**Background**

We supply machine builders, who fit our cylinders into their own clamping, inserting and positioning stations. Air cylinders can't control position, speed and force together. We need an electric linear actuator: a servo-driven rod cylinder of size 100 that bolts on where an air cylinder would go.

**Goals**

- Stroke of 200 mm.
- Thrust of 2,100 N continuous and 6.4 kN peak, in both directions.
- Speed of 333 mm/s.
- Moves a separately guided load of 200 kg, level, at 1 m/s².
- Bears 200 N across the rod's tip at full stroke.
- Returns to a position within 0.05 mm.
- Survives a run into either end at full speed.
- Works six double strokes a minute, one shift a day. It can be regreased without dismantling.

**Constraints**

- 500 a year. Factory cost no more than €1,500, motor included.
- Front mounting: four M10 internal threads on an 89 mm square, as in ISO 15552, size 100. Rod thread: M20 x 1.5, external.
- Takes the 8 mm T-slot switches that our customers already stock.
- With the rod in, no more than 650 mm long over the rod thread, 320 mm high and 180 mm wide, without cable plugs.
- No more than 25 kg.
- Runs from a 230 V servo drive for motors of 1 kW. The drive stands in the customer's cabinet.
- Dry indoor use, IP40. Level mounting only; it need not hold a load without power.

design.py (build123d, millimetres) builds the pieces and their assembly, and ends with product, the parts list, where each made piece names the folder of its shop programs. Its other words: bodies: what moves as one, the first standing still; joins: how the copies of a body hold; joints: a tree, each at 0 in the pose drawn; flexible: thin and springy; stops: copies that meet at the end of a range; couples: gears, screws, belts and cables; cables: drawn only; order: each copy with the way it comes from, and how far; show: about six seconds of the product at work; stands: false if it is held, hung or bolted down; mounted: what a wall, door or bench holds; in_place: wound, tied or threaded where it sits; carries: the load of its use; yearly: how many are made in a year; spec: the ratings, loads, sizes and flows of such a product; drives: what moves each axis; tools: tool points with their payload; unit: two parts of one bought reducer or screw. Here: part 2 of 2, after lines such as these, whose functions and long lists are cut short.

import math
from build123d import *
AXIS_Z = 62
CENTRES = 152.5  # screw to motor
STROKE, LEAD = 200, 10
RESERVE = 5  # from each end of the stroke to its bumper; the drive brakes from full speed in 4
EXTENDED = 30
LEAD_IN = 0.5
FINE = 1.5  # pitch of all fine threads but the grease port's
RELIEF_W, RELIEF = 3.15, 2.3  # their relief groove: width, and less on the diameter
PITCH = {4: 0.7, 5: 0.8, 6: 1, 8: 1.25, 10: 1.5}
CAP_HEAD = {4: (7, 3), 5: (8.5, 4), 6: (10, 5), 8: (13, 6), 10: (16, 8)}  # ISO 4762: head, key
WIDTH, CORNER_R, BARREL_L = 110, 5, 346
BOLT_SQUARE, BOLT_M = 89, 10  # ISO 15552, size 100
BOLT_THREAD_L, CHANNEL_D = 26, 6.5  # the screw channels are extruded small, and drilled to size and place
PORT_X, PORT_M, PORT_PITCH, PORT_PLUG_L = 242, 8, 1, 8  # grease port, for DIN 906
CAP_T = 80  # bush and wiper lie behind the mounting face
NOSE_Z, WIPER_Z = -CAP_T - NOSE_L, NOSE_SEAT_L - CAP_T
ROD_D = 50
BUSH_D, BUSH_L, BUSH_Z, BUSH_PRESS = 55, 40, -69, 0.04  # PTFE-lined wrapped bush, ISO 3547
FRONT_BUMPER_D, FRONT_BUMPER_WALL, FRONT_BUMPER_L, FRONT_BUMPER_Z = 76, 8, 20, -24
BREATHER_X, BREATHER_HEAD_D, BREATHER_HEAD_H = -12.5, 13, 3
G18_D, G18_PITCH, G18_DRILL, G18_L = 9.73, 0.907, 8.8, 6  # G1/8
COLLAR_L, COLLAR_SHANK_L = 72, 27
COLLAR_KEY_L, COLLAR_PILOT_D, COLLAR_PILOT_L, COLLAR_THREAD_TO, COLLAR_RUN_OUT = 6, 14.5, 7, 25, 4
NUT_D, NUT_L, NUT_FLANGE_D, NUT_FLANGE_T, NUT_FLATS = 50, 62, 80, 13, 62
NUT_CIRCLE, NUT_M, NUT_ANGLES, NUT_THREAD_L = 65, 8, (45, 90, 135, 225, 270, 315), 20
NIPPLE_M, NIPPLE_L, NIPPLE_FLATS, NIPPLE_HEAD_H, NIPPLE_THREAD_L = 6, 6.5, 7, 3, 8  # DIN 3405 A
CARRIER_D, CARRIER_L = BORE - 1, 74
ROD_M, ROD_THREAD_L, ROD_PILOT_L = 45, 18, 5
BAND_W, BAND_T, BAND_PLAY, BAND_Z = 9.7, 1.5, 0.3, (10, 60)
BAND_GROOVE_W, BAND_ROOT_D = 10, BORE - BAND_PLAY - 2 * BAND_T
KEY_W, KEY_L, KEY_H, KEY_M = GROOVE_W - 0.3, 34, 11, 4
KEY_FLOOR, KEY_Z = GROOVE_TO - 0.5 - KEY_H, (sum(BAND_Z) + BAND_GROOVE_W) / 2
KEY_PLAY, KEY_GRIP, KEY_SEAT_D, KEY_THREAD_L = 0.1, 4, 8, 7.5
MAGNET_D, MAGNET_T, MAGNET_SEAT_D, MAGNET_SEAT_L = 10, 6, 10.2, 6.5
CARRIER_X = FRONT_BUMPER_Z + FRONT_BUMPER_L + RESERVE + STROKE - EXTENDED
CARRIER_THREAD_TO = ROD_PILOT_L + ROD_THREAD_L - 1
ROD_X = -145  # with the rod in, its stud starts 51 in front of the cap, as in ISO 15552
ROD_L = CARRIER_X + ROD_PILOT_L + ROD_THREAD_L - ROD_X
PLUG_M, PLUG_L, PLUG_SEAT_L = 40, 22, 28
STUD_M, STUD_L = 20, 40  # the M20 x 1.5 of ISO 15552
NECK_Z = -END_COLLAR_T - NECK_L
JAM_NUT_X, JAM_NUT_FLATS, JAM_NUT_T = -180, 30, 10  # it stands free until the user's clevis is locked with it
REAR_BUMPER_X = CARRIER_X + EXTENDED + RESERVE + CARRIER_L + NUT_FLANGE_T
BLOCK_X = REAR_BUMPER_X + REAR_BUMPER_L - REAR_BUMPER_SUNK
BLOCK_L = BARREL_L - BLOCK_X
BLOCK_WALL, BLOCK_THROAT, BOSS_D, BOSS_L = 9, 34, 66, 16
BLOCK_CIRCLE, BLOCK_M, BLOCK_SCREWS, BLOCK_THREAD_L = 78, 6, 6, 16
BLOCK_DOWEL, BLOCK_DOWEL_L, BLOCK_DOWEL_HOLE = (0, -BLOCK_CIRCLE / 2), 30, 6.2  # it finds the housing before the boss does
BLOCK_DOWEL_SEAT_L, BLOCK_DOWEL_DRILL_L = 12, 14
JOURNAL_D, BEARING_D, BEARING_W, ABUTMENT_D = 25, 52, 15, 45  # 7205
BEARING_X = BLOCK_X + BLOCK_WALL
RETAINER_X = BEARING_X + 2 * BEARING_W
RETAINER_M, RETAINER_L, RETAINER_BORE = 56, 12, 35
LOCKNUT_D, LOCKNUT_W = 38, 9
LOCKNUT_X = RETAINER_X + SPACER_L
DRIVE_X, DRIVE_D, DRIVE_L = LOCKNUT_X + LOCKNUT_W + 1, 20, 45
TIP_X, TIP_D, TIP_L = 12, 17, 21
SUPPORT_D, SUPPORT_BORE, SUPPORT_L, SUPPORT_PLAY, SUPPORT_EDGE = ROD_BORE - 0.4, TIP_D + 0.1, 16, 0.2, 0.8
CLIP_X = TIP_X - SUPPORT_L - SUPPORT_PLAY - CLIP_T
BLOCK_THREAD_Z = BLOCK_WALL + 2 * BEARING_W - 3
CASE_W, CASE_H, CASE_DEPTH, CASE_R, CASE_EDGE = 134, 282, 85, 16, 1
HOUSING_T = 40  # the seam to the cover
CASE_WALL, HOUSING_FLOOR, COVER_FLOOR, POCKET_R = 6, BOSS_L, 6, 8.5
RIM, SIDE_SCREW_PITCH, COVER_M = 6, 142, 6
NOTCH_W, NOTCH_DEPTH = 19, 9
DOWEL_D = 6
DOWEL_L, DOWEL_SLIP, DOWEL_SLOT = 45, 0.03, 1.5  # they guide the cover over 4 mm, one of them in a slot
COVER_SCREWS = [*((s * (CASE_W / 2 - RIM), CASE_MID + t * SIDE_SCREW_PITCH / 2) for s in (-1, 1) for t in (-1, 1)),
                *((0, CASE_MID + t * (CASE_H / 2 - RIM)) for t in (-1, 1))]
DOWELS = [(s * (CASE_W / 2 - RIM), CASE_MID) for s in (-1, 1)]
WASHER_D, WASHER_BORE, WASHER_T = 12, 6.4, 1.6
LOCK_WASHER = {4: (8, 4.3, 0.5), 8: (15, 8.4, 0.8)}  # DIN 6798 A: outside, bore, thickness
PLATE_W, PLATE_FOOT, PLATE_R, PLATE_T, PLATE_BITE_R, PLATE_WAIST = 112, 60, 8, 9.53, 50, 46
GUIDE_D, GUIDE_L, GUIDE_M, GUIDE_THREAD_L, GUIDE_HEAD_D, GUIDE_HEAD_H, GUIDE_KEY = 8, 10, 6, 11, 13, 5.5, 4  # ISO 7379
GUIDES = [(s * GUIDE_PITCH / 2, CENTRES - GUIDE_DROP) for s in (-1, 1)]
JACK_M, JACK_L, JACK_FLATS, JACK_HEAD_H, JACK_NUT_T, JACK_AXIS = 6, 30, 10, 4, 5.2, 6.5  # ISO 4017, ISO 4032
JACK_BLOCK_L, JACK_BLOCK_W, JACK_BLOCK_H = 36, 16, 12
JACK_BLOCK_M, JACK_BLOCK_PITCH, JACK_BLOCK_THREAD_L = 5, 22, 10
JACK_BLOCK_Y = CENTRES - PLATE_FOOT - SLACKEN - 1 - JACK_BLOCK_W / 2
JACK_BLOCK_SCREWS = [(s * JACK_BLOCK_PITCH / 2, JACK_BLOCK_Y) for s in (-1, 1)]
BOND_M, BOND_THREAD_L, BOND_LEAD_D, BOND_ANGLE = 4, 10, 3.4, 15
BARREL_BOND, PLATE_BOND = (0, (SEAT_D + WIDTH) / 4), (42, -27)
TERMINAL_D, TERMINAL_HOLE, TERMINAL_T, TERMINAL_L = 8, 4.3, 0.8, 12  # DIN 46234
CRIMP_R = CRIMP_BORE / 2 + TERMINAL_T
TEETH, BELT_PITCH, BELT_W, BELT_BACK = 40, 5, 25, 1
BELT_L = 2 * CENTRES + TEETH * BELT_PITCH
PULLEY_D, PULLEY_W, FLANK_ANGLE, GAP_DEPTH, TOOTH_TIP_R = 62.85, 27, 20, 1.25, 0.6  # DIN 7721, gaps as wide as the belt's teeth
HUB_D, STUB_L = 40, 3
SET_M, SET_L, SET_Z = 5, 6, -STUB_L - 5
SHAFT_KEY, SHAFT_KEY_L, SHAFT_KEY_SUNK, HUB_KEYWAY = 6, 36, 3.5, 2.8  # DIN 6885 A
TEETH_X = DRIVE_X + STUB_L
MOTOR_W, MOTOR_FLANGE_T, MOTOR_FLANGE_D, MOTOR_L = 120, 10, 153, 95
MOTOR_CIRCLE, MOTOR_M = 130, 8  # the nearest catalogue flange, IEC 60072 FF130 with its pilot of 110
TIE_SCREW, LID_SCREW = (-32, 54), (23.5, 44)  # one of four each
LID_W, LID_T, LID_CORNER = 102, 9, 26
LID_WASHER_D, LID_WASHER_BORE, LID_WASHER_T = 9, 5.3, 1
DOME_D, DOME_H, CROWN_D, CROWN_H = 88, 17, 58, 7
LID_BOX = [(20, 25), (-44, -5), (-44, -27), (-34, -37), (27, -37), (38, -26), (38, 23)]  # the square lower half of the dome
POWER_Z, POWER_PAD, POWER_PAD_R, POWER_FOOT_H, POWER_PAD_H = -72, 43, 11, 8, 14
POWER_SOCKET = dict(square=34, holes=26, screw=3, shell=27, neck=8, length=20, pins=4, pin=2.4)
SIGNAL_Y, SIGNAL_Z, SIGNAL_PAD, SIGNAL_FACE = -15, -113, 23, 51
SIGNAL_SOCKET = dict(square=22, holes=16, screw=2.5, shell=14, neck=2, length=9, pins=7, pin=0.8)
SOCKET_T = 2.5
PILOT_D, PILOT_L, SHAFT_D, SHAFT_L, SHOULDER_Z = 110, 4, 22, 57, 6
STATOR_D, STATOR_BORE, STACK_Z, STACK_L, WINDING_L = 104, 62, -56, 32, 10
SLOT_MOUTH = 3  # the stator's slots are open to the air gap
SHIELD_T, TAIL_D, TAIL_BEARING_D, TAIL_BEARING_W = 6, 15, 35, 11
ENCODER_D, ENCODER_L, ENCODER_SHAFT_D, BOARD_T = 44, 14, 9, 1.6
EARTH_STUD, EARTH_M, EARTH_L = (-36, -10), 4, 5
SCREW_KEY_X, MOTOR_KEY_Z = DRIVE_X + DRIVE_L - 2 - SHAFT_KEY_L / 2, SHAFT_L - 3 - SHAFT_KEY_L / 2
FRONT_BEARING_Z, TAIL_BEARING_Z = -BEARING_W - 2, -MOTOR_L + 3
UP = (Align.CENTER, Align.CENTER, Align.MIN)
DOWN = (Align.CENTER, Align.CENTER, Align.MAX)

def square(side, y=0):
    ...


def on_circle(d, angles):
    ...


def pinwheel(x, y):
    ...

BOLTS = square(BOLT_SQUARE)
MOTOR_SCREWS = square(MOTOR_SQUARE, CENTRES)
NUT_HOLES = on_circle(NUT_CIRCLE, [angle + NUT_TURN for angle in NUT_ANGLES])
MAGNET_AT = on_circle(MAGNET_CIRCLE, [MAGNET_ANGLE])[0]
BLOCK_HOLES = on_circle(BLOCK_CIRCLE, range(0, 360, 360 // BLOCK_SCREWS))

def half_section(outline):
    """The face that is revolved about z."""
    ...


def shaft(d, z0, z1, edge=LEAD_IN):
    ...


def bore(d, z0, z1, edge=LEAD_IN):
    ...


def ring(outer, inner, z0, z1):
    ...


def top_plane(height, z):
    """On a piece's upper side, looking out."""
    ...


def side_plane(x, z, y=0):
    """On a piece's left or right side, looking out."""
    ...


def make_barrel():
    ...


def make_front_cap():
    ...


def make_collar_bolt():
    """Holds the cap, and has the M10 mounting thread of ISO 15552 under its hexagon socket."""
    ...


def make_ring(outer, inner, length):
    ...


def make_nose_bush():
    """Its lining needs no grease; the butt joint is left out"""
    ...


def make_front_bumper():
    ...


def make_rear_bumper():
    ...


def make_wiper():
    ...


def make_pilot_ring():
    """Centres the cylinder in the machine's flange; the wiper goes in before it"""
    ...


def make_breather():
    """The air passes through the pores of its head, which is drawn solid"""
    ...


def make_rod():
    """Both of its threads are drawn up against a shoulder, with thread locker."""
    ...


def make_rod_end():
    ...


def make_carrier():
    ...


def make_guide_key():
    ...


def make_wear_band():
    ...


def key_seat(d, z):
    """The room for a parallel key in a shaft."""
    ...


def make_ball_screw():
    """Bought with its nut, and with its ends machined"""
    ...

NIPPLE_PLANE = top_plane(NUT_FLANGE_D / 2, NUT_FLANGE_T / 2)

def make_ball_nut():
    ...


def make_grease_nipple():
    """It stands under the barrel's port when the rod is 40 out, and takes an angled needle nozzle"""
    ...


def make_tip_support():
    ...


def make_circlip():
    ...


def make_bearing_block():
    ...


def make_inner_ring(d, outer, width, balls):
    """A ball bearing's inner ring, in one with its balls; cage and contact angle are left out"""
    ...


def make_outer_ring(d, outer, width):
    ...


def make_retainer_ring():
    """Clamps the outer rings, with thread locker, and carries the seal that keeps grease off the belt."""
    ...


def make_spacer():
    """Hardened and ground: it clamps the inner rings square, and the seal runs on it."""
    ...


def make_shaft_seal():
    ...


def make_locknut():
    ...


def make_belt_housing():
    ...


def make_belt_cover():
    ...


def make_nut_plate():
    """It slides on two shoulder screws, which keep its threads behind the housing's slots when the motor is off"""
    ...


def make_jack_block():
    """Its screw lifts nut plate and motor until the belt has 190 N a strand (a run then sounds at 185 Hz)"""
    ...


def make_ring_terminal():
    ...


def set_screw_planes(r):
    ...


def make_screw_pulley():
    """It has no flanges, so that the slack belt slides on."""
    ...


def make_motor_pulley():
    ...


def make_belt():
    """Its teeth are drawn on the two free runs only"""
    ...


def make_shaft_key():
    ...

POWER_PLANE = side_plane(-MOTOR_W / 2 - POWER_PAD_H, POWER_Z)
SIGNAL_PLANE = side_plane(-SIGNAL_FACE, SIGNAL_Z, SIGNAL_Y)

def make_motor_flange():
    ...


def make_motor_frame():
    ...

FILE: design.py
def make_encoder_cover():
    foot = -MOTOR_L - LID_T
    shoulder, crown = foot - DOME_H, foot - DOME_H - CROWN_H
    with BuildPart() as cover:
        with BuildSketch(Plane.XY.offset(-MOTOR_L)) as base:
            Rectangle(LID_W, LID_W)
            chamfer(base.vertices(), LID_CORNER)
            fillet(base.vertices(), 8)
        extrude(amount=-LID_T)
        fillet(cover.edges().group_by(Axis.Z)[0], 1)
        with BuildSketch(Plane.XZ) as dome:
            Polygon((0, crown), (CROWN_D / 2 - 0.5, crown), (CROWN_D / 2, shoulder), (DOME_D / 2 - 1, foot - DOME_H / 2),
                    (DOME_D / 2, foot), (0, foot), align=None)
            fillet(dome.vertices().sort_by(Axis.X)[4], 8)
            fillet(dome.vertices().sort_by(Axis.X)[2:4], 2)
        revolve(axis=Axis.Z)
        with BuildSketch(Plane.XY.offset(foot)) as box:
            Polygon(*LID_BOX, align=None)
            fillet(box.vertices(), 4)
        block = extrude(amount=1 - DOME_H, mode=Mode.PRIVATE).solid()
        add(block.fillet(2, block.edges().group_by(Axis.Z)[0]))
        with BuildSketch(SIGNAL_PLANE):
            RectangleRounded(SIGNAL_PAD, SIGNAL_PAD, 3)
        extrude(amount=-SIGNAL_FACE * 0.6)
        # The room for the encoder
        revolve(half_section([(0, -MOTOR_L), (DOME_D - 8, -MOTOR_L), (DOME_D - 9, foot - 6), (CROWN_D - 7, shoulder + 2),
                              (CROWN_D - 8, crown + 3), (0, crown + 3)]), Axis.Z, mode=Mode.SUBTRACT)
        with Locations((0, 0, foot)), Locations(*pinwheel(*LID_SCREW)):
            Cylinder(2.75, LID_T, align=UP, mode=Mode.SUBTRACT)
        with Locations(SIGNAL_PLANE):
            Cylinder(5, SIGNAL_FACE * 0.7, align=DOWN, mode=Mode.SUBTRACT)
            with Locations(*square(SIGNAL_SOCKET["holes"])):
                Cylinder(SIGNAL_SOCKET["screw"] / 2, 6, align=DOWN, mode=Mode.SUBTRACT)
    return cover.part


def make_stator():
    """A stack of insulated laminations, 0.35 thick, drawn as one solid"""
    with BuildPart() as stator:
        with BuildSketch(Plane.XY.offset(STACK_Z)):
            Circle(STATOR_D / 2)
            Circle(STATOR_BORE / 2, mode=Mode.SUBTRACT)
            with PolarLocations((STATOR_D + STATOR_BORE) / 4 - 1, 12):
                RectangleRounded(12, 10, 2, mode=Mode.SUBTRACT)
                Rectangle(STATOR_BORE / 2, SLOT_MOUTH, align=(Align.MAX, Align.CENTER), mode=Mode.SUBTRACT)
        extrude(amount=STACK_L)
    return stator.part


def make_winding():
    with BuildPart() as winding:
        with BuildSketch(Plane.XY.offset(STACK_Z - 1)), PolarLocations((STATOR_D + STATOR_BORE) / 4 - 1, 12):
            RectangleRounded(12, 10, 2)
        extrude(amount=STACK_L + 2)
        for z in (STACK_Z - WINDING_L, STACK_Z + STACK_L + 1):
            revolve(half_section(shaft(STATOR_D - 6, z, z + WINDING_L - 1, 1.5) + bore(STATOR_BORE + 3, z, z + WINDING_L - 1, 1.5)[::-1]), Axis.Z)
    return winding.part


def make_rotor():
    seat = key_seat(SHAFT_D, MOTOR_KEY_Z)
    tail, core = TAIL_BEARING_Z + TAIL_BEARING_W, STATOR_BORE - 1.2
    with BuildPart() as rotor:
        revolve(half_section([(0, 3 - MOTOR_L - ENCODER_L), (ENCODER_SHAFT_D, 3 - MOTOR_L - ENCODER_L), (ENCODER_SHAFT_D, TAIL_BEARING_Z),
                              (TAIL_D, TAIL_BEARING_Z), (TAIL_D, tail), (TAIL_D + 5, tail), (TAIL_D + 5, STACK_Z), (core, STACK_Z),
                              (core, STACK_Z + STACK_L), (JOURNAL_D + 6, STACK_Z + STACK_L), (JOURNAL_D + 6, FRONT_BEARING_Z),
                              (JOURNAL_D, FRONT_BEARING_Z), (JOURNAL_D, SHOULDER_Z), (SHAFT_D, SHOULDER_Z),
                              *shaft(SHAFT_D, SHOULDER_Z, SHAFT_L, 1)[2:], (0, SHAFT_L)]), Axis.Z)
        with Locations((0, 0, STACK_Z)), PolarLocations(core / 2, 10):  # the gaps between ten magnets
            Box(6, 2, STACK_L, align=UP, mode=Mode.SUBTRACT)
        extrude(seat, SHAFT_KEY, mode=Mode.SUBTRACT)
    return rotor.part


def make_encoder():
    with BuildPart() as encoder:
        Cylinder(ENCODER_D / 2, ENCODER_L, align=DOWN)
        Cylinder(ENCODER_SHAFT_D / 2 + 0.3, ENCODER_L - 2, align=DOWN, mode=Mode.SUBTRACT)
    return encoder.part


def make_encoder_board():
    with BuildPart() as board:
        Cylinder(ENCODER_D / 2, BOARD_T, align=DOWN)
        with Locations((5, 5, -BOARD_T)):
            Box(9, 9, 1.2, align=DOWN)
        with Locations((-9, SIGNAL_Y + 4, -BOARD_T)):  # the keyed header for its lead
            Box(5, 12, 5, align=DOWN)
    return board.part


def make_socket_shell(size):
    with BuildPart() as socket:
        with BuildSketch():
            RectangleRounded(size["square"], size["square"], 3)
            with Locations(*square(size["holes"])):
                Circle(size["screw"] / 2 + 0.1, mode=Mode.SUBTRACT)
        extrude(amount=SOCKET_T)
        Cylinder(size["shell"] / 2, size["length"], align=UP)
        chamfer(socket.edges().sort_by(Axis.Z)[-1], LEAD_IN)
        revolve(ring(size["shell"], size["shell"] - 2, SOCKET_T, SOCKET_T + size["neck"]), Axis.Z, mode=Mode.SUBTRACT)
        Hole(size["shell"] / 2 - 2)
    return socket.part


def make_socket_insert(size):
    r, length = size["shell"] / 2 - 2, size["length"]
    with BuildPart() as insert:
        Cylinder(r, length - 0.2, align=UP)
        with BuildSketch(Plane.XY.offset(length / 2)):
            Circle(r - 0.5)
            with Locations((0, r)):  # the key that turns the plug the right way
                Rectangle(r / 4, r / 2, mode=Mode.SUBTRACT)
        extrude(amount=length, mode=Mode.SUBTRACT)
        with Locations(*socket_pins(size)):
            Hole(size["pin"] / 2)
    return insert.part


def socket_pins(size):
    return on_circle(size["shell"] / 2 - 2, [45 + 360 * k / size["pins"] for k in range(size["pins"])])


# ================================================================ standard parts
def make_pin(d, length, edge=0.2):
    with BuildPart() as pin:
        Cylinder(d / 2, length, align=UP)
        chamfer(pin.edges().filter_by(GeomType.CIRCLE), edge)
    return pin.part


def make_cap_screw(m, length):
    head, key = CAP_HEAD[m]
    with BuildPart() as screw:
        revolve(half_section([(0, -length), (m - 1.2, -length), (m, 0.6 - length), (m, 0), (head, 0), (head, 0.9 * m), (0.9 * head, m), (0, m)]), Axis.Z)
        with BuildSketch(Plane.XY.offset(m)):
            RegularPolygon(key / 2, 6, major_radius=False)
        extrude(amount=-0.55 * m, mode=Mode.SUBTRACT)
    return screw.part


def make_pan_screw(m, length):
    with BuildPart() as screw:
        Cylinder(0.95 * m, 0.75 * m, align=UP)
        fillet(screw.edges().sort_by(Axis.Z)[-1], 0.4 * m)
        Cylinder(m / 2, length, align=DOWN)
        with Locations((0, 0, 0.75 * m)), PolarLocations(0, 2, 0, 180):
            Box(m, 0.2 * m, 0.8 * m, mode=Mode.SUBTRACT)
    return screw.part


def make_set_screw(m, length):
    with BuildPart() as screw:
        Cylinder(m / 2, length, align=DOWN)
        chamfer(screw.edges().sort_by(Axis.Z)[0], 0.6)
        with BuildSketch():
            RegularPolygon(m / 4, 6, major_radius=False)
        extrude(amount=-0.39 * length, mode=Mode.SUBTRACT)
    return screw.part


def make_lock_washer(m):
    """Drawn as pressed flat"""
    outer, inner, thickness = LOCK_WASHER[m]
    with BuildPart() as washer:
        revolve(ring(outer, inner, 0, thickness), Axis.Z)
        with PolarLocations(outer / 2, 12):
            Box((outer - inner) / 2, 0.4, thickness, align=UP, mode=Mode.SUBTRACT)
    return washer.part


def make_shoulder_screw():
    top = GUIDE_L + GUIDE_HEAD_H
    with BuildPart() as screw:
        revolve(half_section([(0, -GUIDE_THREAD_L), *shaft(GUIDE_M, -GUIDE_THREAD_L, 0)[:2], (GUIDE_M, 0), (GUIDE_D, 0), (GUIDE_D, GUIDE_L),
                              (GUIDE_HEAD_D, GUIDE_L), *shaft(GUIDE_HEAD_D, GUIDE_L, top)[2:], (0, top)]), Axis.Z)
        with BuildSketch(Plane.XY.offset(top)):
            RegularPolygon(GUIDE_KEY / 2, 6, major_radius=False)
        extrude(amount=-0.6 * GUIDE_HEAD_H, mode=Mode.SUBTRACT)
    return screw.part


def make_hexagon(flats, thickness, hole=0):
    """A nut, or the head of a bolt."""
    with BuildPart() as nut:
        with BuildSketch():
            RegularPolygon(flats / 2, 6, major_radius=False)
        extrude(amount=thickness)
        revolve(half_section([*shaft(7 * flats / 6, 0, thickness, flats / 10), (hole, thickness), (hole, 0)]), Axis.Z, mode=Mode.INTERSECT)
    return nut.part


def make_jam_nut():
    return make_hexagon(JAM_NUT_FLATS, JAM_NUT_T, STUD_M)


def make_jack_nut():
    return make_hexagon(JACK_FLATS, JACK_NUT_T, JACK_M)


def make_jack_screw():
    head = make_hexagon(JACK_FLATS, JACK_HEAD_H)
    with BuildPart() as screw:
        add(head)
        revolve(half_section([(0, -JACK_L), *shaft(JACK_M, -JACK_L, 0, 0.6)[:2], (JACK_M, 0), (0, 0)]), Axis.Z)
    return screw.part


# ================================================================ places
def at(x, across=0, up=0):
    """A piece's z along the cylinder's axis, or beside and above it."""
    return Plane((x, across, AXIS_Z + up), x_dir=(0, 1, 0), z_dir=(1, 0, 0)).location


FLIP = Rot(0, 180, 0)
KEY_UP = Rot(0, 0, 90)
DOWNWARD = Rot(90, 0, 0)
# The earth lead's bow passes the jack block, and takes up the motor's travel.
BONDS = [at(BARREL_L + HOUSING_FLOOR) * Pos(BARREL_BOND) * Rot(0, 0, BOND_ANGLE),
         at(BARREL_L + HOUSING_FLOOR + PLATE_T, 0, CENTRES) * Pos(PLATE_BOND) * Rot(0, 0, -90)]

if __name__ == "__main__":
    motor, carrier = at(BARREL_L, 0, CENTRES), at(CARRIER_X)
    power, signal = motor * POWER_PLANE.location, motor * SIGNAL_PLANE.location
    screw_pulley, motor_pulley = at(TEETH_X + PULLEY_W) * FLIP * KEY_UP, at(TEETH_X, 0, CENTRES) * KEY_UP
    keys = [carrier * side_plane(side * KEY_FLOOR, KEY_Z).location for side in (-1, 1)]
    set_screws = [pulley * plane.location for pulley, d in ((screw_pulley, DRIVE_D), (motor_pulley, SHAFT_D))
                  for plane in (side_plane(d / 2 + SHAFT_KEY - SHAFT_KEY_SUNK + SET_L, SET_Z), top_plane(d / 2 + SET_L, SET_Z))]
    floor_x, notch_x = BARREL_L + HOUSING_FLOOR, BARREL_L + CASE_DEPTH - NOTCH_DEPTH
    flange_x = BARREL_L - MOTOR_FLANGE_T - LOCK_WASHER[MOTOR_M][2]
    bond_head = Pos(0, 0, TERMINAL_T + LOCK_WASHER[BOND_M][2])

    collar_bolt, guide_key, wear_band = make_collar_bolt(), make_guide_key(), make_wear_band()
    inner_ring, outer_ring = make_inner_ring(JOURNAL_D, BEARING_D, BEARING_W, 13), make_outer_ring(JOURNAL_D, BEARING_D, BEARING_W)
    shaft_key, set_screw = make_shaft_key(), make_set_screw(SET_M, SET_L)
    shoulder_screw, jack_block_screw = make_shoulder_screw(), make_cap_screw(JACK_BLOCK_M, 20)
    key_screw, nut_screw, block_screw = make_cap_screw(KEY_M, 10), make_cap_screw(NUT_M, 30), make_cap_screw(BLOCK_M, 30)
    housing_screw, cover_screw, motor_screw = make_cap_screw(BOLT_M, 35), make_cap_screw(COVER_M, 50), make_cap_screw(MOTOR_M, 35)
    washer, dowel = make_ring(WASHER_D, WASHER_BORE, WASHER_T), make_pin(DOWEL_D, DOWEL_L, 0.6)
    motor_washer, bond_washer, terminal = make_lock_washer(MOTOR_M), make_lock_washer(BOND_M), make_ring_terminal()
    tie_screw, lid_screw = make_cap_screw(5, 90), make_cap_screw(5, 15)
    lid_washer = make_ring(LID_WASHER_D, LID_WASHER_BORE, LID_WASHER_T)
    power_screw, signal_screw = make_pan_screw(POWER_SOCKET["screw"], 8), make_pan_screw(SIGNAL_SOCKET["screw"], 8)
    power_pin, signal_pin = (make_pin(size["pin"], size["length"]) for size in (POWER_SOCKET, SIGNAL_SOCKET))

    assembly = Compound(children=[
        at(0) * make_barrel(),  # Barrel-1
        at(0) * top_plane(WIDTH / 2, PORT_X).location * make_set_screw(PORT_M, PORT_PLUG_L),  # Grease plug-1
        at(0) * make_front_cap(),  # Front cap-1
        *[at(COLLAR_L - CAP_T, *p) * KEY_UP * collar_bolt for p in BOLTS],  # Collar bolt
        at(BUSH_Z) * make_nose_bush(),  # Nose bush-1
        at(WIPER_Z) * make_wiper(),  # Wiper-1
        at(WIPER_Z) * make_pilot_ring(),  # Pilot ring-1
        at(0) * top_plane(WIDTH / 2 - BREATHER_HEAD_H, BREATHER_X).location * make_breather(),  # Breather-1
        at(FRONT_BUMPER_Z) * make_front_bumper(),  # Front bumper-1
        at(ROD_X) * make_rod(),  # Rod-1
        at(ROD_X) * make_rod_end(),  # Rod end-1
        at(JAM_NUT_X) * KEY_UP * make_jam_nut(),  # Jam nut-1
        carrier * make_carrier(),  # Carrier-1
        *[place * guide_key for place in keys],  # Guide key
        *[place * Pos(0, 0, KEY_GRIP) * key_screw for place in keys],  # Key screw
        *[carrier * Pos(0, 0, z + (BAND_GROOVE_W - BAND_W) / 2) * wear_band for z in BAND_Z],  # Wear band
        carrier * Pos(*MAGNET_AT, MAGNET_SEAT_L - MAGNET_T) * make_pin(MAGNET_D, MAGNET_T),  # Magnet-1
        at(CARRIER_X + CARRIER_L) * make_ball_nut(),  # Ball nut-1
        at(CARRIER_X + CARRIER_L) * NIPPLE_PLANE.location * make_grease_nipple(),  # Grease nipple-1
        *[at(CARRIER_X + CARRIER_L + NUT_FLANGE_T, *p) * nut_screw for p in NUT_HOLES],  # Nut screw
        at(0) * make_ball_screw(),  # Ball screw-1
        at(TIP_X - SUPPORT_L) * make_tip_support(),  # Tip support-1
        at(CLIP_X) * make_circlip(),  # Circlip-1
        at(BLOCK_X) * make_bearing_block(),  # Bearing block-1
        at(BARREL_L - BLOCK_DOWEL_SEAT_L, *BLOCK_DOWEL) * make_pin(DOWEL_D, BLOCK_DOWEL_L, 0.6),  # Block dowel-1
        at(REAR_BUMPER_X) * make_rear_bumper(),  # Rear bumper-1
        *[at(BEARING_X + k * BEARING_W) * inner_ring for k in range(2)],  # Thrust inner ring
        *[at(BEARING_X + k * BEARING_W) * outer_ring for k in range(2)],  # Thrust outer ring
        at(RETAINER_X) * make_retainer_ring(),  # Retainer ring-1
        at(RETAINER_X + LEAD_IN) * make_shaft_seal(),  # Shaft seal-1
        at(RETAINER_X) * make_spacer(),  # Spacer-1
        at(LOCKNUT_X) * make_locknut(),  # Locknut-1
        at(BARREL_L) * make_belt_housing(),  # Belt housing-1
        *[at(floor_x, *p) * block_screw for p in BLOCK_HOLES],  # Block screw
        *[at(floor_x, *p) * housing_screw for p in BOLTS],  # Housing screw
        *[at(BARREL_L, *p) * dowel for p in DOWELS],  # Dowel
        at(BARREL_L + HOUSING_T) * make_belt_cover(),  # Belt cover-1
        *[at(notch_x, *p) * washer for p in COVER_SCREWS],  # Washer
        *[at(notch_x + WASHER_T, *p) * cover_screw for p in COVER_SCREWS],  # Cover screw
        at(floor_x, 0, CENTRES) * make_nut_plate(),  # Nut plate-1
        *[at(floor_x, *p) * shoulder_screw for p in GUIDES],  # Shoulder screw
        at(floor_x, 0, JACK_BLOCK_Y) * make_jack_block(),  # Jack block-1
        *[at(floor_x + JACK_BLOCK_H, *p) * jack_block_screw for p in JACK_BLOCK_SCREWS],  # Jack block screw
        at(floor_x + JACK_AXIS, 0, CENTRES - PLATE_FOOT - JACK_L) * DOWNWARD * make_jack_screw(),  # Jack screw-1
        at(floor_x + JACK_AXIS, 0, JACK_BLOCK_Y - JACK_BLOCK_W / 2) * DOWNWARD * make_jack_nut(),  # Jack nut-1
        *[at(flange_x, *p) * motor_washer for p in MOTOR_SCREWS],  # Motor washer
        *[at(flange_x, *p) * FLIP * motor_screw for p in MOTOR_SCREWS],  # Motor screw
        *[place * terminal for place in BONDS],  # Earth terminal
        *[place * Pos(0, 0, TERMINAL_T) * bond_washer for place in BONDS],  # Earth washer
        BONDS[0] * bond_head * make_cap_screw(BOND_M, 25),  # Barrel earth screw-1
        BONDS[1] * bond_head * make_cap_screw(BOND_M, 8),  # Plate earth screw-1
        screw_pulley * make_screw_pulley(),  # Screw pulley-1
        motor_pulley * make_motor_pulley(),  # Motor pulley-1
        at(0) * top_plane(DRIVE_D / 2 - SHAFT_KEY_SUNK, SCREW_KEY_X).location * shaft_key,  # Shaft key-1
        motor * top_plane(SHAFT_D / 2 - SHAFT_KEY_SUNK, MOTOR_KEY_Z).location * shaft_key,  # Shaft key-2
        *[place * set_screw for place in set_screws],  # Set screw
        at(TEETH_X + (PULLEY_W - BELT_W) / 2, 0, CENTRES / 2) * make_belt(),  # Belt-1
        motor * make_motor_flange(),  # Motor flange-1
        motor * make_motor_frame(),  # Motor frame-1
        motor * make_stator(),  # Motor stator-1
        motor * make_winding(),  # Motor winding-1
        motor * make_rotor(),  # Motor rotor-1
        motor * Pos(0, 0, FRONT_BEARING_Z) * make_inner_ring(JOURNAL_D, BEARING_D, BEARING_W, 9),  # Motor inner ring-1
        motor * Pos(0, 0, FRONT_BEARING_Z) * outer_ring,  # Motor outer ring-1
        motor * Pos(0, 0, TAIL_BEARING_Z) * make_inner_ring(TAIL_D, TAIL_BEARING_D, TAIL_BEARING_W, 8),  # Tail inner ring-1
        motor * Pos(0, 0, TAIL_BEARING_Z) * make_outer_ring(TAIL_D, TAIL_BEARING_D, TAIL_BEARING_W),  # Tail outer ring-1
        motor * Pos(0, 0, -MOTOR_L) * make_encoder(),  # Encoder-1
        motor * Pos(0, 0, -MOTOR_L - ENCODER_L) * make_encoder_board(),  # Encoder board-1
        motor * make_encoder_cover(),  # Encoder cover-1
        *[motor * Pos(*p, -MOTOR_L) * FLIP * tie_screw for p in pinwheel(*TIE_SCREW)],  # Tie screw
        *[motor * Pos(*p, -MOTOR_L - LID_T) * FLIP * lid_washer for p in pinwheel(*LID_SCREW)],  # Encoder cover washer
        *[motor * Pos(*p, -MOTOR_L - LID_T - LID_WASHER_T) * FLIP * lid_screw for p in pinwheel(*LID_SCREW)],  # Encoder cover screw
        motor * Pos(*EARTH_STUD, SHIELD_T - MOTOR_L) * make_pan_screw(EARTH_M, EARTH_L),  # Earth screw-1
        power * make_socket_shell(POWER_SOCKET),  # Power socket-1
        power * make_socket_insert(POWER_SOCKET),  # Power insert-1
        *[power * Pos(*p, -2) * power_pin for p in socket_pins(POWER_SOCKET)],  # Power contact
        *[power * Pos(*p, SOCKET_T) * power_screw for p in square(POWER_SOCKET["holes"])],  # Power socket screw
        signal * make_socket_shell(SIGNAL_SOCKET),  # Signal socket-1
        signal * make_socket_insert(SIGNAL_SOCKET),  # Signal insert-1
        *[signal * Pos(*p, -2) * signal_pin for p in socket_pins(SIGNAL_SOCKET)],  # Signal contact
        *[signal * Pos(*p, SOCKET_T) * signal_screw for p in square(SIGNAL_SOCKET["holes"])],  # Signal socket screw
    ])


# ================================================================ product
def copies(name, count, first=1):
    return [f"{name}-{k}" for k in range(first, first + count)]


def thread(male, d, z0, z1, pitch=FINE, x=0, y=0):
    return {"male": male, "d": d, "pitch": pitch, "from": [x, y, z0], "to": [x, y, z1]}


def made(folder, material, finish, **more):
    return {"folder": folder, "material": material, "finish": finish, **more}


def motor_part(material, finish, grams):
    return {"bought": SERVO, "material": material, "finish": finish, "grams": grams}


def stock_pulley(kind, shaft_d, grams):
    holes = zip(set_screw_planes(HUB_D / 2), set_screw_planes(shaft_d / 2))
    return {"bought": f"timing pulley T{BELT_PITCH}, {TEETH} teeth, zero-backlash gaps, for a {BELT_W} mm belt, {kind}, bore {shaft_d} H7 with keyway",
            "material": ALUMINIUM, "finish": "aluminium", "grams": grams,
            "threads": [{"male": False, "d": SET_M, "pitch": PITCH[SET_M], "from": list(a.origin), "to": list(b.origin)} for a, b in holes]}


def put(names, way, travel):
    return {"put": names if isinstance(names, list) else [names], "from": way, "travel": travel}


def motor_lead(d, colour, *points):
    """A lead inside the motor, through (x, y, z, direction) in the motor's own coordinates."""
    return {"d": d, "finish": f"{colour} plastic",
            "through": [["frame", [BARREL_L + z, x, AXIS_Z + CENTRES + y], [way[2], way[0], way[1]]] for x, y, z, way in points]}


def crimp_mouth(place, way, ahead=0):
    """Where a lead leaves (way 1) or enters (way -1) a ring terminal, or a point straight ahead of it."""
    mouth = place * Pos(TERMINAL_L + ahead, 0, CRIMP_R)
    return ["frame", list(mouth.position), list(way * mouth.x_axis.direction)]


SERVO = "AC servo motor 230 V 1 kW, 4 Nm, 2500 rpm, 120 mm flange (pilot 110, bolt circle 130), with 17-bit encoder and sockets"
BALL_SCREW = "ball screw 32 x 10, C7, ends machined, with preloaded flanged nut DIN 69051"
THRUST = "angular contact ball bearing 7205 B, 25 x 52 x 15, matched for pairing back to back with light preload"
ALUMINIUM, STEEL, RACE_STEEL = "aluminium 6061-T6", "steel C45", "bearing steel 100Cr6"
BLACK, MOTOR_GREY = "#2e2e30 anodised", "#48484a paint"
FRONT, REAR, ABOVE, NEAR, FAR = [-1, 0, 0], [1, 0, 0], [0, 0, 1], [0, -1, 0], [0, 1, 0]
MOTOR_NM, PEAK_NM, EFFICIENCY = 4, 12, 0.85
SCREW_RPM = 2000  # the limit of a rolled screw of this size, set in the drive
NEWTONS_PER_NM = 2000 * math.pi / LEAD * EFFICIENCY
THRUST_N, PEAK_N = round(MOTOR_NM * NEWTONS_PER_NM), round(PEAK_NM * NEWTONS_PER_NM)
PAYLOAD_KG, SIDE_LOAD_N = 200, 200
STROKE_IN, STROKE_OUT = -EXTENDED, STROKE - EXTENDED
ROD_TIP = [ROD_X + NECK_Z - STUD_L, 0, AXIS_Z]
ROTOR = ["Motor rotor-1", "Motor inner ring-1", "Tail inner ring-1"]
MOTOR = ["Motor flange-1", "Motor frame-1", "Motor stator-1", "Motor winding-1", *ROTOR, "Motor outer ring-1", "Tail outer ring-1",
         "Encoder-1", "Encoder board-1", "Encoder cover-1", *copies("Tie screw", 4), *copies("Encoder cover screw", 4),
         *copies("Encoder cover washer", 4), "Earth screw-1",
         "Power socket-1", "Power insert-1", *copies("Power contact", POWER_SOCKET["pins"]), *copies("Power socket screw", 4),
         "Signal socket-1", "Signal insert-1", *copies("Signal contact", SIGNAL_SOCKET["pins"]), *copies("Signal socket screw", 4)]
CONTACT_X, INWARD, TO_STACK = 2 - MOTOR_W / 2 - POWER_PAD_H, (1, 0, 0), (0, 0, 1)
CONTACT, WINDING_END, SLANTED = socket_pins(POWER_SOCKET)[0][0], STACK_Z - WINDING_L, (1, 0, 0.5)

product = {
    "name": "Electric rod cylinder, size 100, stroke 200, with parallel servo motor",
    "yearly": 500,
    "pieces": {
        "Barrel": made("barrel", "aluminium 6063-T6", "aluminium",
                       threads=[thread(False, BOLT_M, 0, BOLT_THREAD_L, PITCH[BOLT_M], *p) for p in BOLTS]),
        "Front cap": made("front_cap", ALUMINIUM, BLACK),
        "Pilot ring": made("pilot_ring", STEEL, "zinc steel"),
        "Collar bolt": made("collar_bolt", STEEL, "zinc steel", threads=[thread(True, BOLT_M, COLLAR_RUN_OUT, COLLAR_SHANK_L, PITCH[BOLT_M])]),
        "Front bumper": made("front_bumper", "TPU", "#8a3b26 plastic"),
        "Rear bumper": made("rear_bumper", "TPU", "#8a3b26 plastic"),
        "Rod": made("rod", "structural steel S355", "chrome",  # E355 cylinder tube
                    threads=[thread(False, PLUG_M, 0, PLUG_SEAT_L), thread(True, ROD_M, ROD_L - ROD_THREAD_L + RELIEF_W, ROD_L)]),
        "Rod end": made("rod_end", STEEL, "zinc steel",
                        threads=[thread(True, PLUG_M, RELIEF_W, PLUG_L), thread(True, STUD_M, NECK_Z - STUD_L, NECK_Z - RELIEF_W)]),
        "Carrier": made("carrier", ALUMINIUM, "aluminium", threads=[thread(False, ROD_M, ROD_PILOT_L, CARRIER_THREAD_TO)]),
        "Guide key": made("guide_key", "acetal (POM)", "white plastic"),
        "Tip support": made("tip_support", "acetal (POM)", "white plastic"),
        "Bearing block": made("bearing_block", ALUMINIUM, "aluminium", threads=[thread(False, RETAINER_M, BLOCK_THREAD_Z, BLOCK_L + BOSS_L)]),
        "Retainer ring": made("retainer_ring", STEEL, "blackened steel", threads=[thread(True, RETAINER_M, 0, RETAINER_L)]),
        "Spacer": made("spacer", STEEL, "steel"),
        "Belt housing": made("belt_housing", ALUMINIUM, BLACK),
        "Belt cover": made("belt_cover", ALUMINIUM, BLACK),
        "Nut plate": made("nut_plate", "mild steel S235", "zinc steel"),
        "Jack block": made("jack_block", "mild steel S235", "zinc steel"),

        # Each bought part stands under its main material
        "Ball screw": {"bought": BALL_SCREW, "material": RACE_STEEL, "finish": "steel", "grams": 2080,
                       "threads": [thread(True, JOURNAL_D, LOCKNUT_X - 3, DRIVE_X)]},

        "Ball nut": {"bought": BALL_SCREW, "material": RACE_STEEL, "finish": "steel", "grams": 760,
                     "threads": [{"male": False, "d": NIPPLE_M, "pitch": PITCH[NIPPLE_M], "from": list(NIPPLE_PLANE.origin),
                                  "to": list(NIPPLE_PLANE.offset(-NIPPLE_THREAD_L).origin)}]},
        "Grease nipple": {"bought": "funnel grease nipple DIN 3405 A M6", "material": STEEL, "finish": "zinc steel", "grams": 2,
                          "threads": [thread(True, NIPPLE_M, 0, -NIPPLE_L, PITCH[NIPPLE_M])]},
        # Its taper thread jams flush with the barrel and can't run through into the bore; it is drawn straight
        "Grease plug": {"bought": "DIN 906 M8 x 1, taper thread", "material": STEEL, "finish": "zinc steel", "grams": 2.5,
                        "threads": [thread(True, PORT_M, 0, -PORT_PLUG_L, PORT_PITCH)]},
        "Thrust inner ring": {"bought": THRUST, "material": RACE_STEEL, "finish": "steel", "grams": 65},
        "Thrust outer ring": {"bought": THRUST, "material": RACE_STEEL, "finish": "steel", "grams": 65},
        "Locknut": {"bought": "self-locking bearing nut KMK 5, M25 x 1.5", "material": STEEL, "finish": "blackened steel", "grams": 35,
                    "threads": [thread(False, JOURNAL_D, 0, LOCKNUT_W)]},
        "Shaft seal": {"bought": "radial shaft seal DIN 3760 A 32 x 45 x 7", "material": "rubber NBR", "finish": "black rubber", "grams": 8},
        "Nose bush": {"bought": f"wrapped plain bush ISO 3547, {ROD_D} x {BUSH_D} x {BUSH_L}, steel-backed, PTFE-lined, self-lubricating",
                      "material": "steel DC01", "finish": "zinc steel", "grams": 125},
        "Wiper": {"bought": "metal-cased rod wiper 50 x 58 x 5/8", "material": "TPU", "finish": "#23204a plastic", "grams": 11},
        "Wear band": {"bought": "split guide band, filled PTFE, 9.7 x 1.5, for bore 90", "material": "PTFE", "finish": "#d9cf9a plastic",
                      "grams": 9, "flexible": True},
        "Breather": {"bought": "sintered breather plug G1/8, slotted", "material": "sintered bronze", "finish": "brass", "grams": 6,
                     "threads": [thread(True, G18_D, 0, -G18_L, G18_PITCH)]},
        "Belt": {"bought": f"toothed belt {BELT_W} T{BELT_PITCH} / {BELT_L:.0f}, polyurethane with steel cords", "material": "TPU",
                 "finish": "black rubber", "grams": 30},
        "Screw pulley": stock_pulley("no flanges", DRIVE_D, 250),
        "Motor pulley": stock_pulley("two flanges", SHAFT_D, 270),
        "Shoulder screw": {"bought": f"socket shoulder screw ISO 7379 {GUIDE_D} x {GUIDE_L}, M{GUIDE_M}", "material": "alloy steel 42CrMo4",
                           "finish": "blackened steel", "grams": 12, "threads": [thread(True, GUIDE_M, 0, -GUIDE_THREAD_L, PITCH[GUIDE_M])]},
        "Shaft key": {"bought": "parallel key DIN 6885 A 6 x 6 x 36", "material": STEEL, "finish": "steel", "grams": 10},
        "Earth terminal": {"bought": "ring terminal DIN 46234 4-2.5, tinned", "material": "copper", "finish": "zinc steel", "grams": 0.7},
        "Earth washer": {"bought": "serrated lock washer DIN 6798 A 4.3", "material": "spring steel", "finish": "zinc steel", "grams": 0.14},
        "Motor washer": {"bought": "serrated lock washer DIN 6798 A 8.4", "material": "spring steel", "finish": "zinc steel", "grams": 0.75},
        "Circlip": {"bought": "DIN6799 12"},
        "Magnet": {"bought": "MAGNET 10x6"},
        "Jam nut": {"bought": "ISO4035 M20x1.5", "finish": "zinc steel"},
        "Set screw": {"bought": "ISO4026 M5x6"},
        "Key screw": {"bought": "ISO4762 M4x10"},
        "Nut screw": {"bought": "ISO4762 M8x30"},
        "Block screw": {"bought": "ISO4762 M6x30"},
        "Housing screw": {"bought": "ISO4762 M10x35"},
        "Cover screw": {"bought": "ISO4762 M6x50", "finish": "zinc steel"},
        "Motor screw": {"bought": "ISO4762 M8x35", "finish": "zinc steel"},
        "Jack screw": {"bought": "ISO4017 M6x30", "finish": "zinc steel"},
        "Jack nut": {"bought": "ISO4032 M6", "finish": "zinc steel"},
        "Jack block screw": {"bought": "ISO4762 M5x20"},
        "Barrel earth screw": {"bought": "ISO4762 M4x25", "finish": "zinc steel"},
        "Plate earth screw": {"bought": "ISO4762 M4x8", "finish": "zinc steel"},
        "Washer": {"bought": "ISO7089 M6", "finish": "zinc steel"},
        "Dowel": {"bought": "ISO2338 6x45"},
        "Block dowel": {"bought": "ISO2338 6x30"},

        "Motor flange": motor_part("aluminium A380", MOTOR_GREY, 400),
        "Motor frame": motor_part("aluminium A380", MOTOR_GREY, 1080),
        "Motor stator": motor_part("electrical steel M270-35A", "steel", 1090),
        "Motor winding": motor_part("copper", "copper", 900),
        "Motor rotor": motor_part(STEEL, "steel", 1120),
        "Motor inner ring": motor_part(RACE_STEEL, "steel", 62),
        "Motor outer ring": motor_part(RACE_STEEL, "steel", 66),
        "Tail inner ring": motor_part(RACE_STEEL, "steel", 21),
        "Tail outer ring": motor_part(RACE_STEEL, "steel", 24),
        "Encoder": motor_part("PBT-GF30", "black plastic", 60),
        "Encoder board": motor_part("FR4", "green plastic", 8),
        "Encoder cover": motor_part("aluminium A380", MOTOR_GREY, 200),
        "Tie screw": motor_part(STEEL, "zinc steel", 16),
        "Encoder cover screw": motor_part(STEEL, "zinc steel", 4),
        "Encoder cover washer": motor_part(STEEL, "zinc steel", 0.3),
        "Earth screw": motor_part(STEEL, "zinc steel", 1.3),
        "Power socket": motor_part("aluminium A380", MOTOR_GREY, 14),
        "Power insert": motor_part("PBT-GF30 V0", "black plastic", 7),
        "Power contact": motor_part("brass C360", "chrome", 0.8),
        "Power socket screw": motor_part(STEEL, "zinc steel", 0.8),
        "Signal socket": motor_part("aluminium A380", MOTOR_GREY, 4),
        "Signal insert": motor_part("PBT-GF30 V0", "black plastic", 1),
        "Signal contact": motor_part("brass C360", "brass", 0.05),
        "Signal socket screw": motor_part(STEEL, "zinc steel", 0.5),
    },
    "bodies": {
        "frame": ["Barrel-1"],
        "rod": ["Rod-1", "Rod end-1", "Jam nut-1", "Carrier-1", *copies("Guide key", 2), *copies("Key screw", 2),
                *copies("Wear band", 2), "Magnet-1", "Ball nut-1", "Grease nipple-1", *copies("Nut screw", len(NUT_HOLES))],
        # The tip support is free to turn both on the screw and in the rod; it is listed with the screw
        "screw": ["Ball screw-1", "Tip support-1", "Circlip-1", *copies("Thrust inner ring", 2), "Spacer-1", "Locknut-1",
                  "Screw pulley-1", "Shaft key-1", *copies("Set screw", 2)],
        "rotor": [*ROTOR, "Motor pulley-1", "Shaft key-2", *copies("Set screw", 2, 3)],
    },
    # Rod, rod end, retainer ring and the key, nut, block, housing, shoulder, cover and set screws also get thread locker
    "joins": [
        ["Nose bush-1", "Front cap-1", "press"],
        ["Wiper-1", "Front cap-1", "press"],
        ["Pilot ring-1", "Front cap-1", "press"],
        # Each bumper is pushed in past a barb, which then holds it
        ["Front bumper-1", "Front cap-1", "press"],
        ["Rear bumper-1", "Bearing block-1", "press"],
        ["Shaft seal-1", "Retainer ring-1", "press"],
        ["Magnet-1", "Carrier-1", "glue"],
        *[[dowel, "Belt housing-1", "press"] for dowel in copies("Dowel", 2)],
        ["Block dowel-1", "Bearing block-1", "press"],
    ],
    # The jack screw also slides the motor in its slots to tension the belt, and its four screws clamp it there; it is listed as fixed
    "joints": [
        {"name": "stroke", "type": "slide", "on": "frame", "moves": "rod", "at": [NOSE_Z, 0, AXIS_Z], "axis": FRONT,
         "range": [STROKE_IN - RESERVE, STROKE_OUT + RESERVE]},
        {"name": "screw", "type": "hinge", "on": "frame", "moves": "screw", "at": [BEARING_X + BEARING_W, 0, AXIS_Z], "axis": REAR},
        {"name": "rotor", "type": "hinge", "on": "frame", "moves": "rotor", "at": [BARREL_L, 0, AXIS_Z + CENTRES], "axis": REAR},
    ],
    "stops": [
        {"joint": "stroke", "at": STROKE_IN - RESERVE, "between": ["Ball nut-1", "Rear bumper-1"]},
        {"joint": "stroke", "at": STROKE_OUT + RESERVE, "between": ["Carrier-1", "Front bumper-1"]},
    ],
    # The motor turns the screw, and the screw moves the rod; both are listed as following the stroke
    "couples": [
        {"follows": "screw", "drive": "stroke", "ratio": 360 / LEAD, "between": ["Ball screw-1", "Ball nut-1"], "unit": True},
        {"follows": "rotor", "drive": "screw", "between": ["Motor pulley-1", "Screw pulley-1"], "belt": "Belt-1"},
    ],
    # The ratings are for level use. The screw can be driven backward, so a standing load is held only under power.
    "drives": [{"joint": "stroke", "by": ["Motor stator-1", "Motor rotor-1"], "rated": THRUST_N,
                "peak": PEAK_N, "speed": round(SCREW_RPM * LEAD / 60), "brake": False}],
    # The payload runs on a guide of its own, and is sped up at 1 m/s2; only a tenth of it may hang on the rod
    "tools": [{"on": "Rod end-1", "at": ROD_TIP, "payload_kg": PAYLOAD_KG}],
    "carries": [{"on": ["Rod end-1"], "newtons": THRUST_N, "way": REAR}],
    # The servo drive stands in a cabinet of its own; its two cables end at the motor's sockets.
    # Power rail: 3 x 230 V from the drive, 5 A rated and 15 A peak. Power socket (23 A contacts), 1.5 mm2 leads U, V and W
    #   to the winding, and earth to its own screw in the frame. The drive's current limit and the cabinet's breaker guard the winding.
    # Earth: from the motor's frame through its four screws and their serrated washers to the nut plate, and on by a 2.5 mm2 lead
    #   to a screw of its own that bonds housing and barrel.
    # Encoder rail: 5 V, 0.2 A from the drive. Signal socket, one shielded lead (5 V, 0 V, serial pair, battery) to the encoder board.
    # The motor has no holding brake and no fan. The stop button works a timed safety relay in the cabinet (stop category 1): the drive
    #   brakes at peak torque, in 4 mm and 25 ms, and its torque-off inputs open after 0.1 s. If the mains fail, its dynamic brake
    #   shorts U, V and W.
    # Optional 24 V limit switches in the top slot sense the carrier's magnet.
    "cables": [
        motor_lead(2.4, "red", (CONTACT_X, CONTACT, POWER_Z - CONTACT, INWARD), (-36, 10, WINDING_END, TO_STACK)),
        motor_lead(2.4, "white", (CONTACT_X, -CONTACT, POWER_Z + CONTACT, INWARD), (-42, -CONTACT, WINDING_END, SLANTED)),
        motor_lead(2.4, "black", (CONTACT_X, CONTACT, POWER_Z + CONTACT, INWARD), (-42, CONTACT, WINDING_END, SLANTED)),
        motor_lead(2.4, "green", (CONTACT_X, -CONTACT, POWER_Z - CONTACT, INWARD),
                   (-STATOR_D / 2, -CONTACT, POWER_Z - CONTACT - 1, (1, 0, -0.3)), (*EARTH_STUD, SHIELD_T - MOTOR_L + 3, (1, -0.3, -1))),
        motor_lead(4.5, "grey", (2 - SIGNAL_FACE, SIGNAL_Y, SIGNAL_Z, INWARD), (-11.5, SIGNAL_Y + 2, SIGNAL_Z, INWARD)),
        {"d": BOND_LEAD_D, "finish": "green plastic",
         "through": [crimp_mouth(BONDS[1], 1), crimp_mouth(BONDS[1], 1, 22), crimp_mouth(BONDS[0], -1)]},
    ],
    "order": [
        {"put": ["Barrel-1"]},
        {"group": "carrier", "steps": [
            {"put": ["Carrier-1"]},
            put("Guide key-1", NEAR, 20), put("Key screw-1", NEAR, 25),
            put("Guide key-2", FAR, 20), put("Key screw-2", FAR, 25),
            put("Magnet-1", FRONT, 20),
            {"put": copies("Wear band", 2), "in_place": "opened"}]},
        {"group": "retainer", "steps": [{"put": ["Retainer ring-1"]}, put("Shaft seal-1", FRONT, 20)]},
        {"group": "block", "steps": [
            {"put": ["Bearing block-1"]},
            put("Block dowel-1", REAR, 30), put("Rear bumper-1", FRONT, 20),
            put(["Thrust inner ring-1", "Thrust outer ring-1"], REAR, 60),
            put(["Thrust inner ring-2", "Thrust outer ring-2"], REAR, 50),
            put("@retainer", REAR, 30)]},
        {"group": "spindle", "steps": [
            {"put": ["Ball screw-1", "Ball nut-1"]},
            put("Grease nipple-1", ABOVE, 15),
            put("@carrier", FRONT, 260),
            put(copies("Nut screw", len(NUT_HOLES)), REAR, 200),
            put("@block", REAR, 130),
            put("Spacer-1", REAR, 80), put("Locknut-1", REAR, 70),
            put("Tip support-1", FRONT, 30), put("Circlip-1", NEAR, 35),
            # Both of the rod's threads are tightened by the rod end's flats, while the carrier can still be held.
            put("Rod-1", FRONT, 210), put("Rod end-1", FRONT, 40)]},
        # The bearing block stops on the shoulder of its seat; its screws then draw it back against the housing.
        put("@spindle", REAR, 570),
        {"group": "cap", "steps": [
            {"put": ["Front cap-1"]},
            put("Nose bush-1", REAR, 90), put("Wiper-1", FRONT, 20), put("Pilot ring-1", FRONT, 20),
            put("Front bumper-1", REAR, 20), put("Breather-1", ABOVE, 20)]},
        put("@cap", FRONT, 230),
        put(copies("Collar bolt", 4), FRONT, 120),
        {"group": "jack", "steps": [{"put": ["Jack screw-1"]}, put("Jack nut-1", ABOVE, 35), put("Jack block-1", ABOVE, 30)]},
        {"group": "housing", "steps": [
            {"put": ["Belt housing-1"]},
            put(copies("Dowel", 2), REAR, 50),
            put("Nut plate-1", REAR, 40), put(copies("Shoulder screw", 2), REAR, 50),
            put("@jack", REAR, 40), put(copies("Jack block screw", 2), REAR, 50)]},
        put("@housing", REAR, 90),
        put(copies("Block screw", BLOCK_SCREWS), REAR, 90),
        put(copies("Housing screw", 4), REAR, 90),
        {"put": ["Shaft key-1"], "path": [[0, 0, 10], [60, 0, 0]]},
        put("Screw pulley-1", REAR, 60),
        put("Set screw-1", ABOVE, 20), put("Set screw-2", FAR, 20),
        {"group": "motor", "steps": [
            {"put": MOTOR},
            put("Shaft key-2", ABOVE, 20),
            put("Motor pulley-1", REAR, 70),
            put("Set screw-3", ABOVE, 20), put("Set screw-4", NEAR, 20)]},
        put("@motor", FRONT, 80),
        put(copies("Motor washer", 4), FRONT, 140),
        put(copies("Motor screw", 4), FRONT, 140),
        put(copies("Earth terminal", 2), REAR, 70), put(copies("Earth washer", 2), REAR, 70),
        put(["Barrel earth screw-1", "Plate earth screw-1"], REAR, 90),
        # With the motor down, the endless belt is hung on its pulley and slid onto the screw's. The jack screw sets the tension;
        # then the motor screws and the jack's nut are tightened
        {"put": ["Belt-1"], "in_place": "wound"},
        put("Belt cover-1", REAR, 50),
        put(copies("Washer", len(COVER_SCREWS)), REAR, 20),
        put(copies("Cover screw", len(COVER_SCREWS)), REAR, 70),
        put("Jam nut-1", FRONT, 40),
        put("Grease plug-1", ABOVE, 15),
    ],
    "show": [
        {"move": {"stroke": STROKE_IN}, "seconds": 0.8},
        {"move": {"stroke": STROKE_OUT - 30}, "seconds": 1.5},  # rapid approach
        {"move": {"stroke": STROKE_OUT}, "seconds": 1.3, "steady": True},  # pressing feed
        {"move": {"stroke": STROKE_IN}, "seconds": 1.6},
        {"move": {"stroke": 0}, "seconds": 0.8},
    ],
    "stands": False,
    "mounted": ["Front cap-1"],  # the machine's flange lies on the cap, but its screws go into the collar bolts
    "spec": {
        "grams": 23800,
        "size": [BARREL_L + CASE_DEPTH - ROD_TIP[0], None, CASE_H],
        "volts": 230, "watts": 1000, "ip": 40,
        "mates": [["Rod end-1", "M20x1.5"], ["Collar bolt-1", "M10"]],
        "loads": [{"on": "Rod end-1", "newtons": newtons, "way": way, "at": ROD_TIP}
                  for newtons, way in ((PEAK_N, FRONT), (PEAK_N, REAR), (SIDE_LOAD_N, [0, 0, -1]))],
    },
}
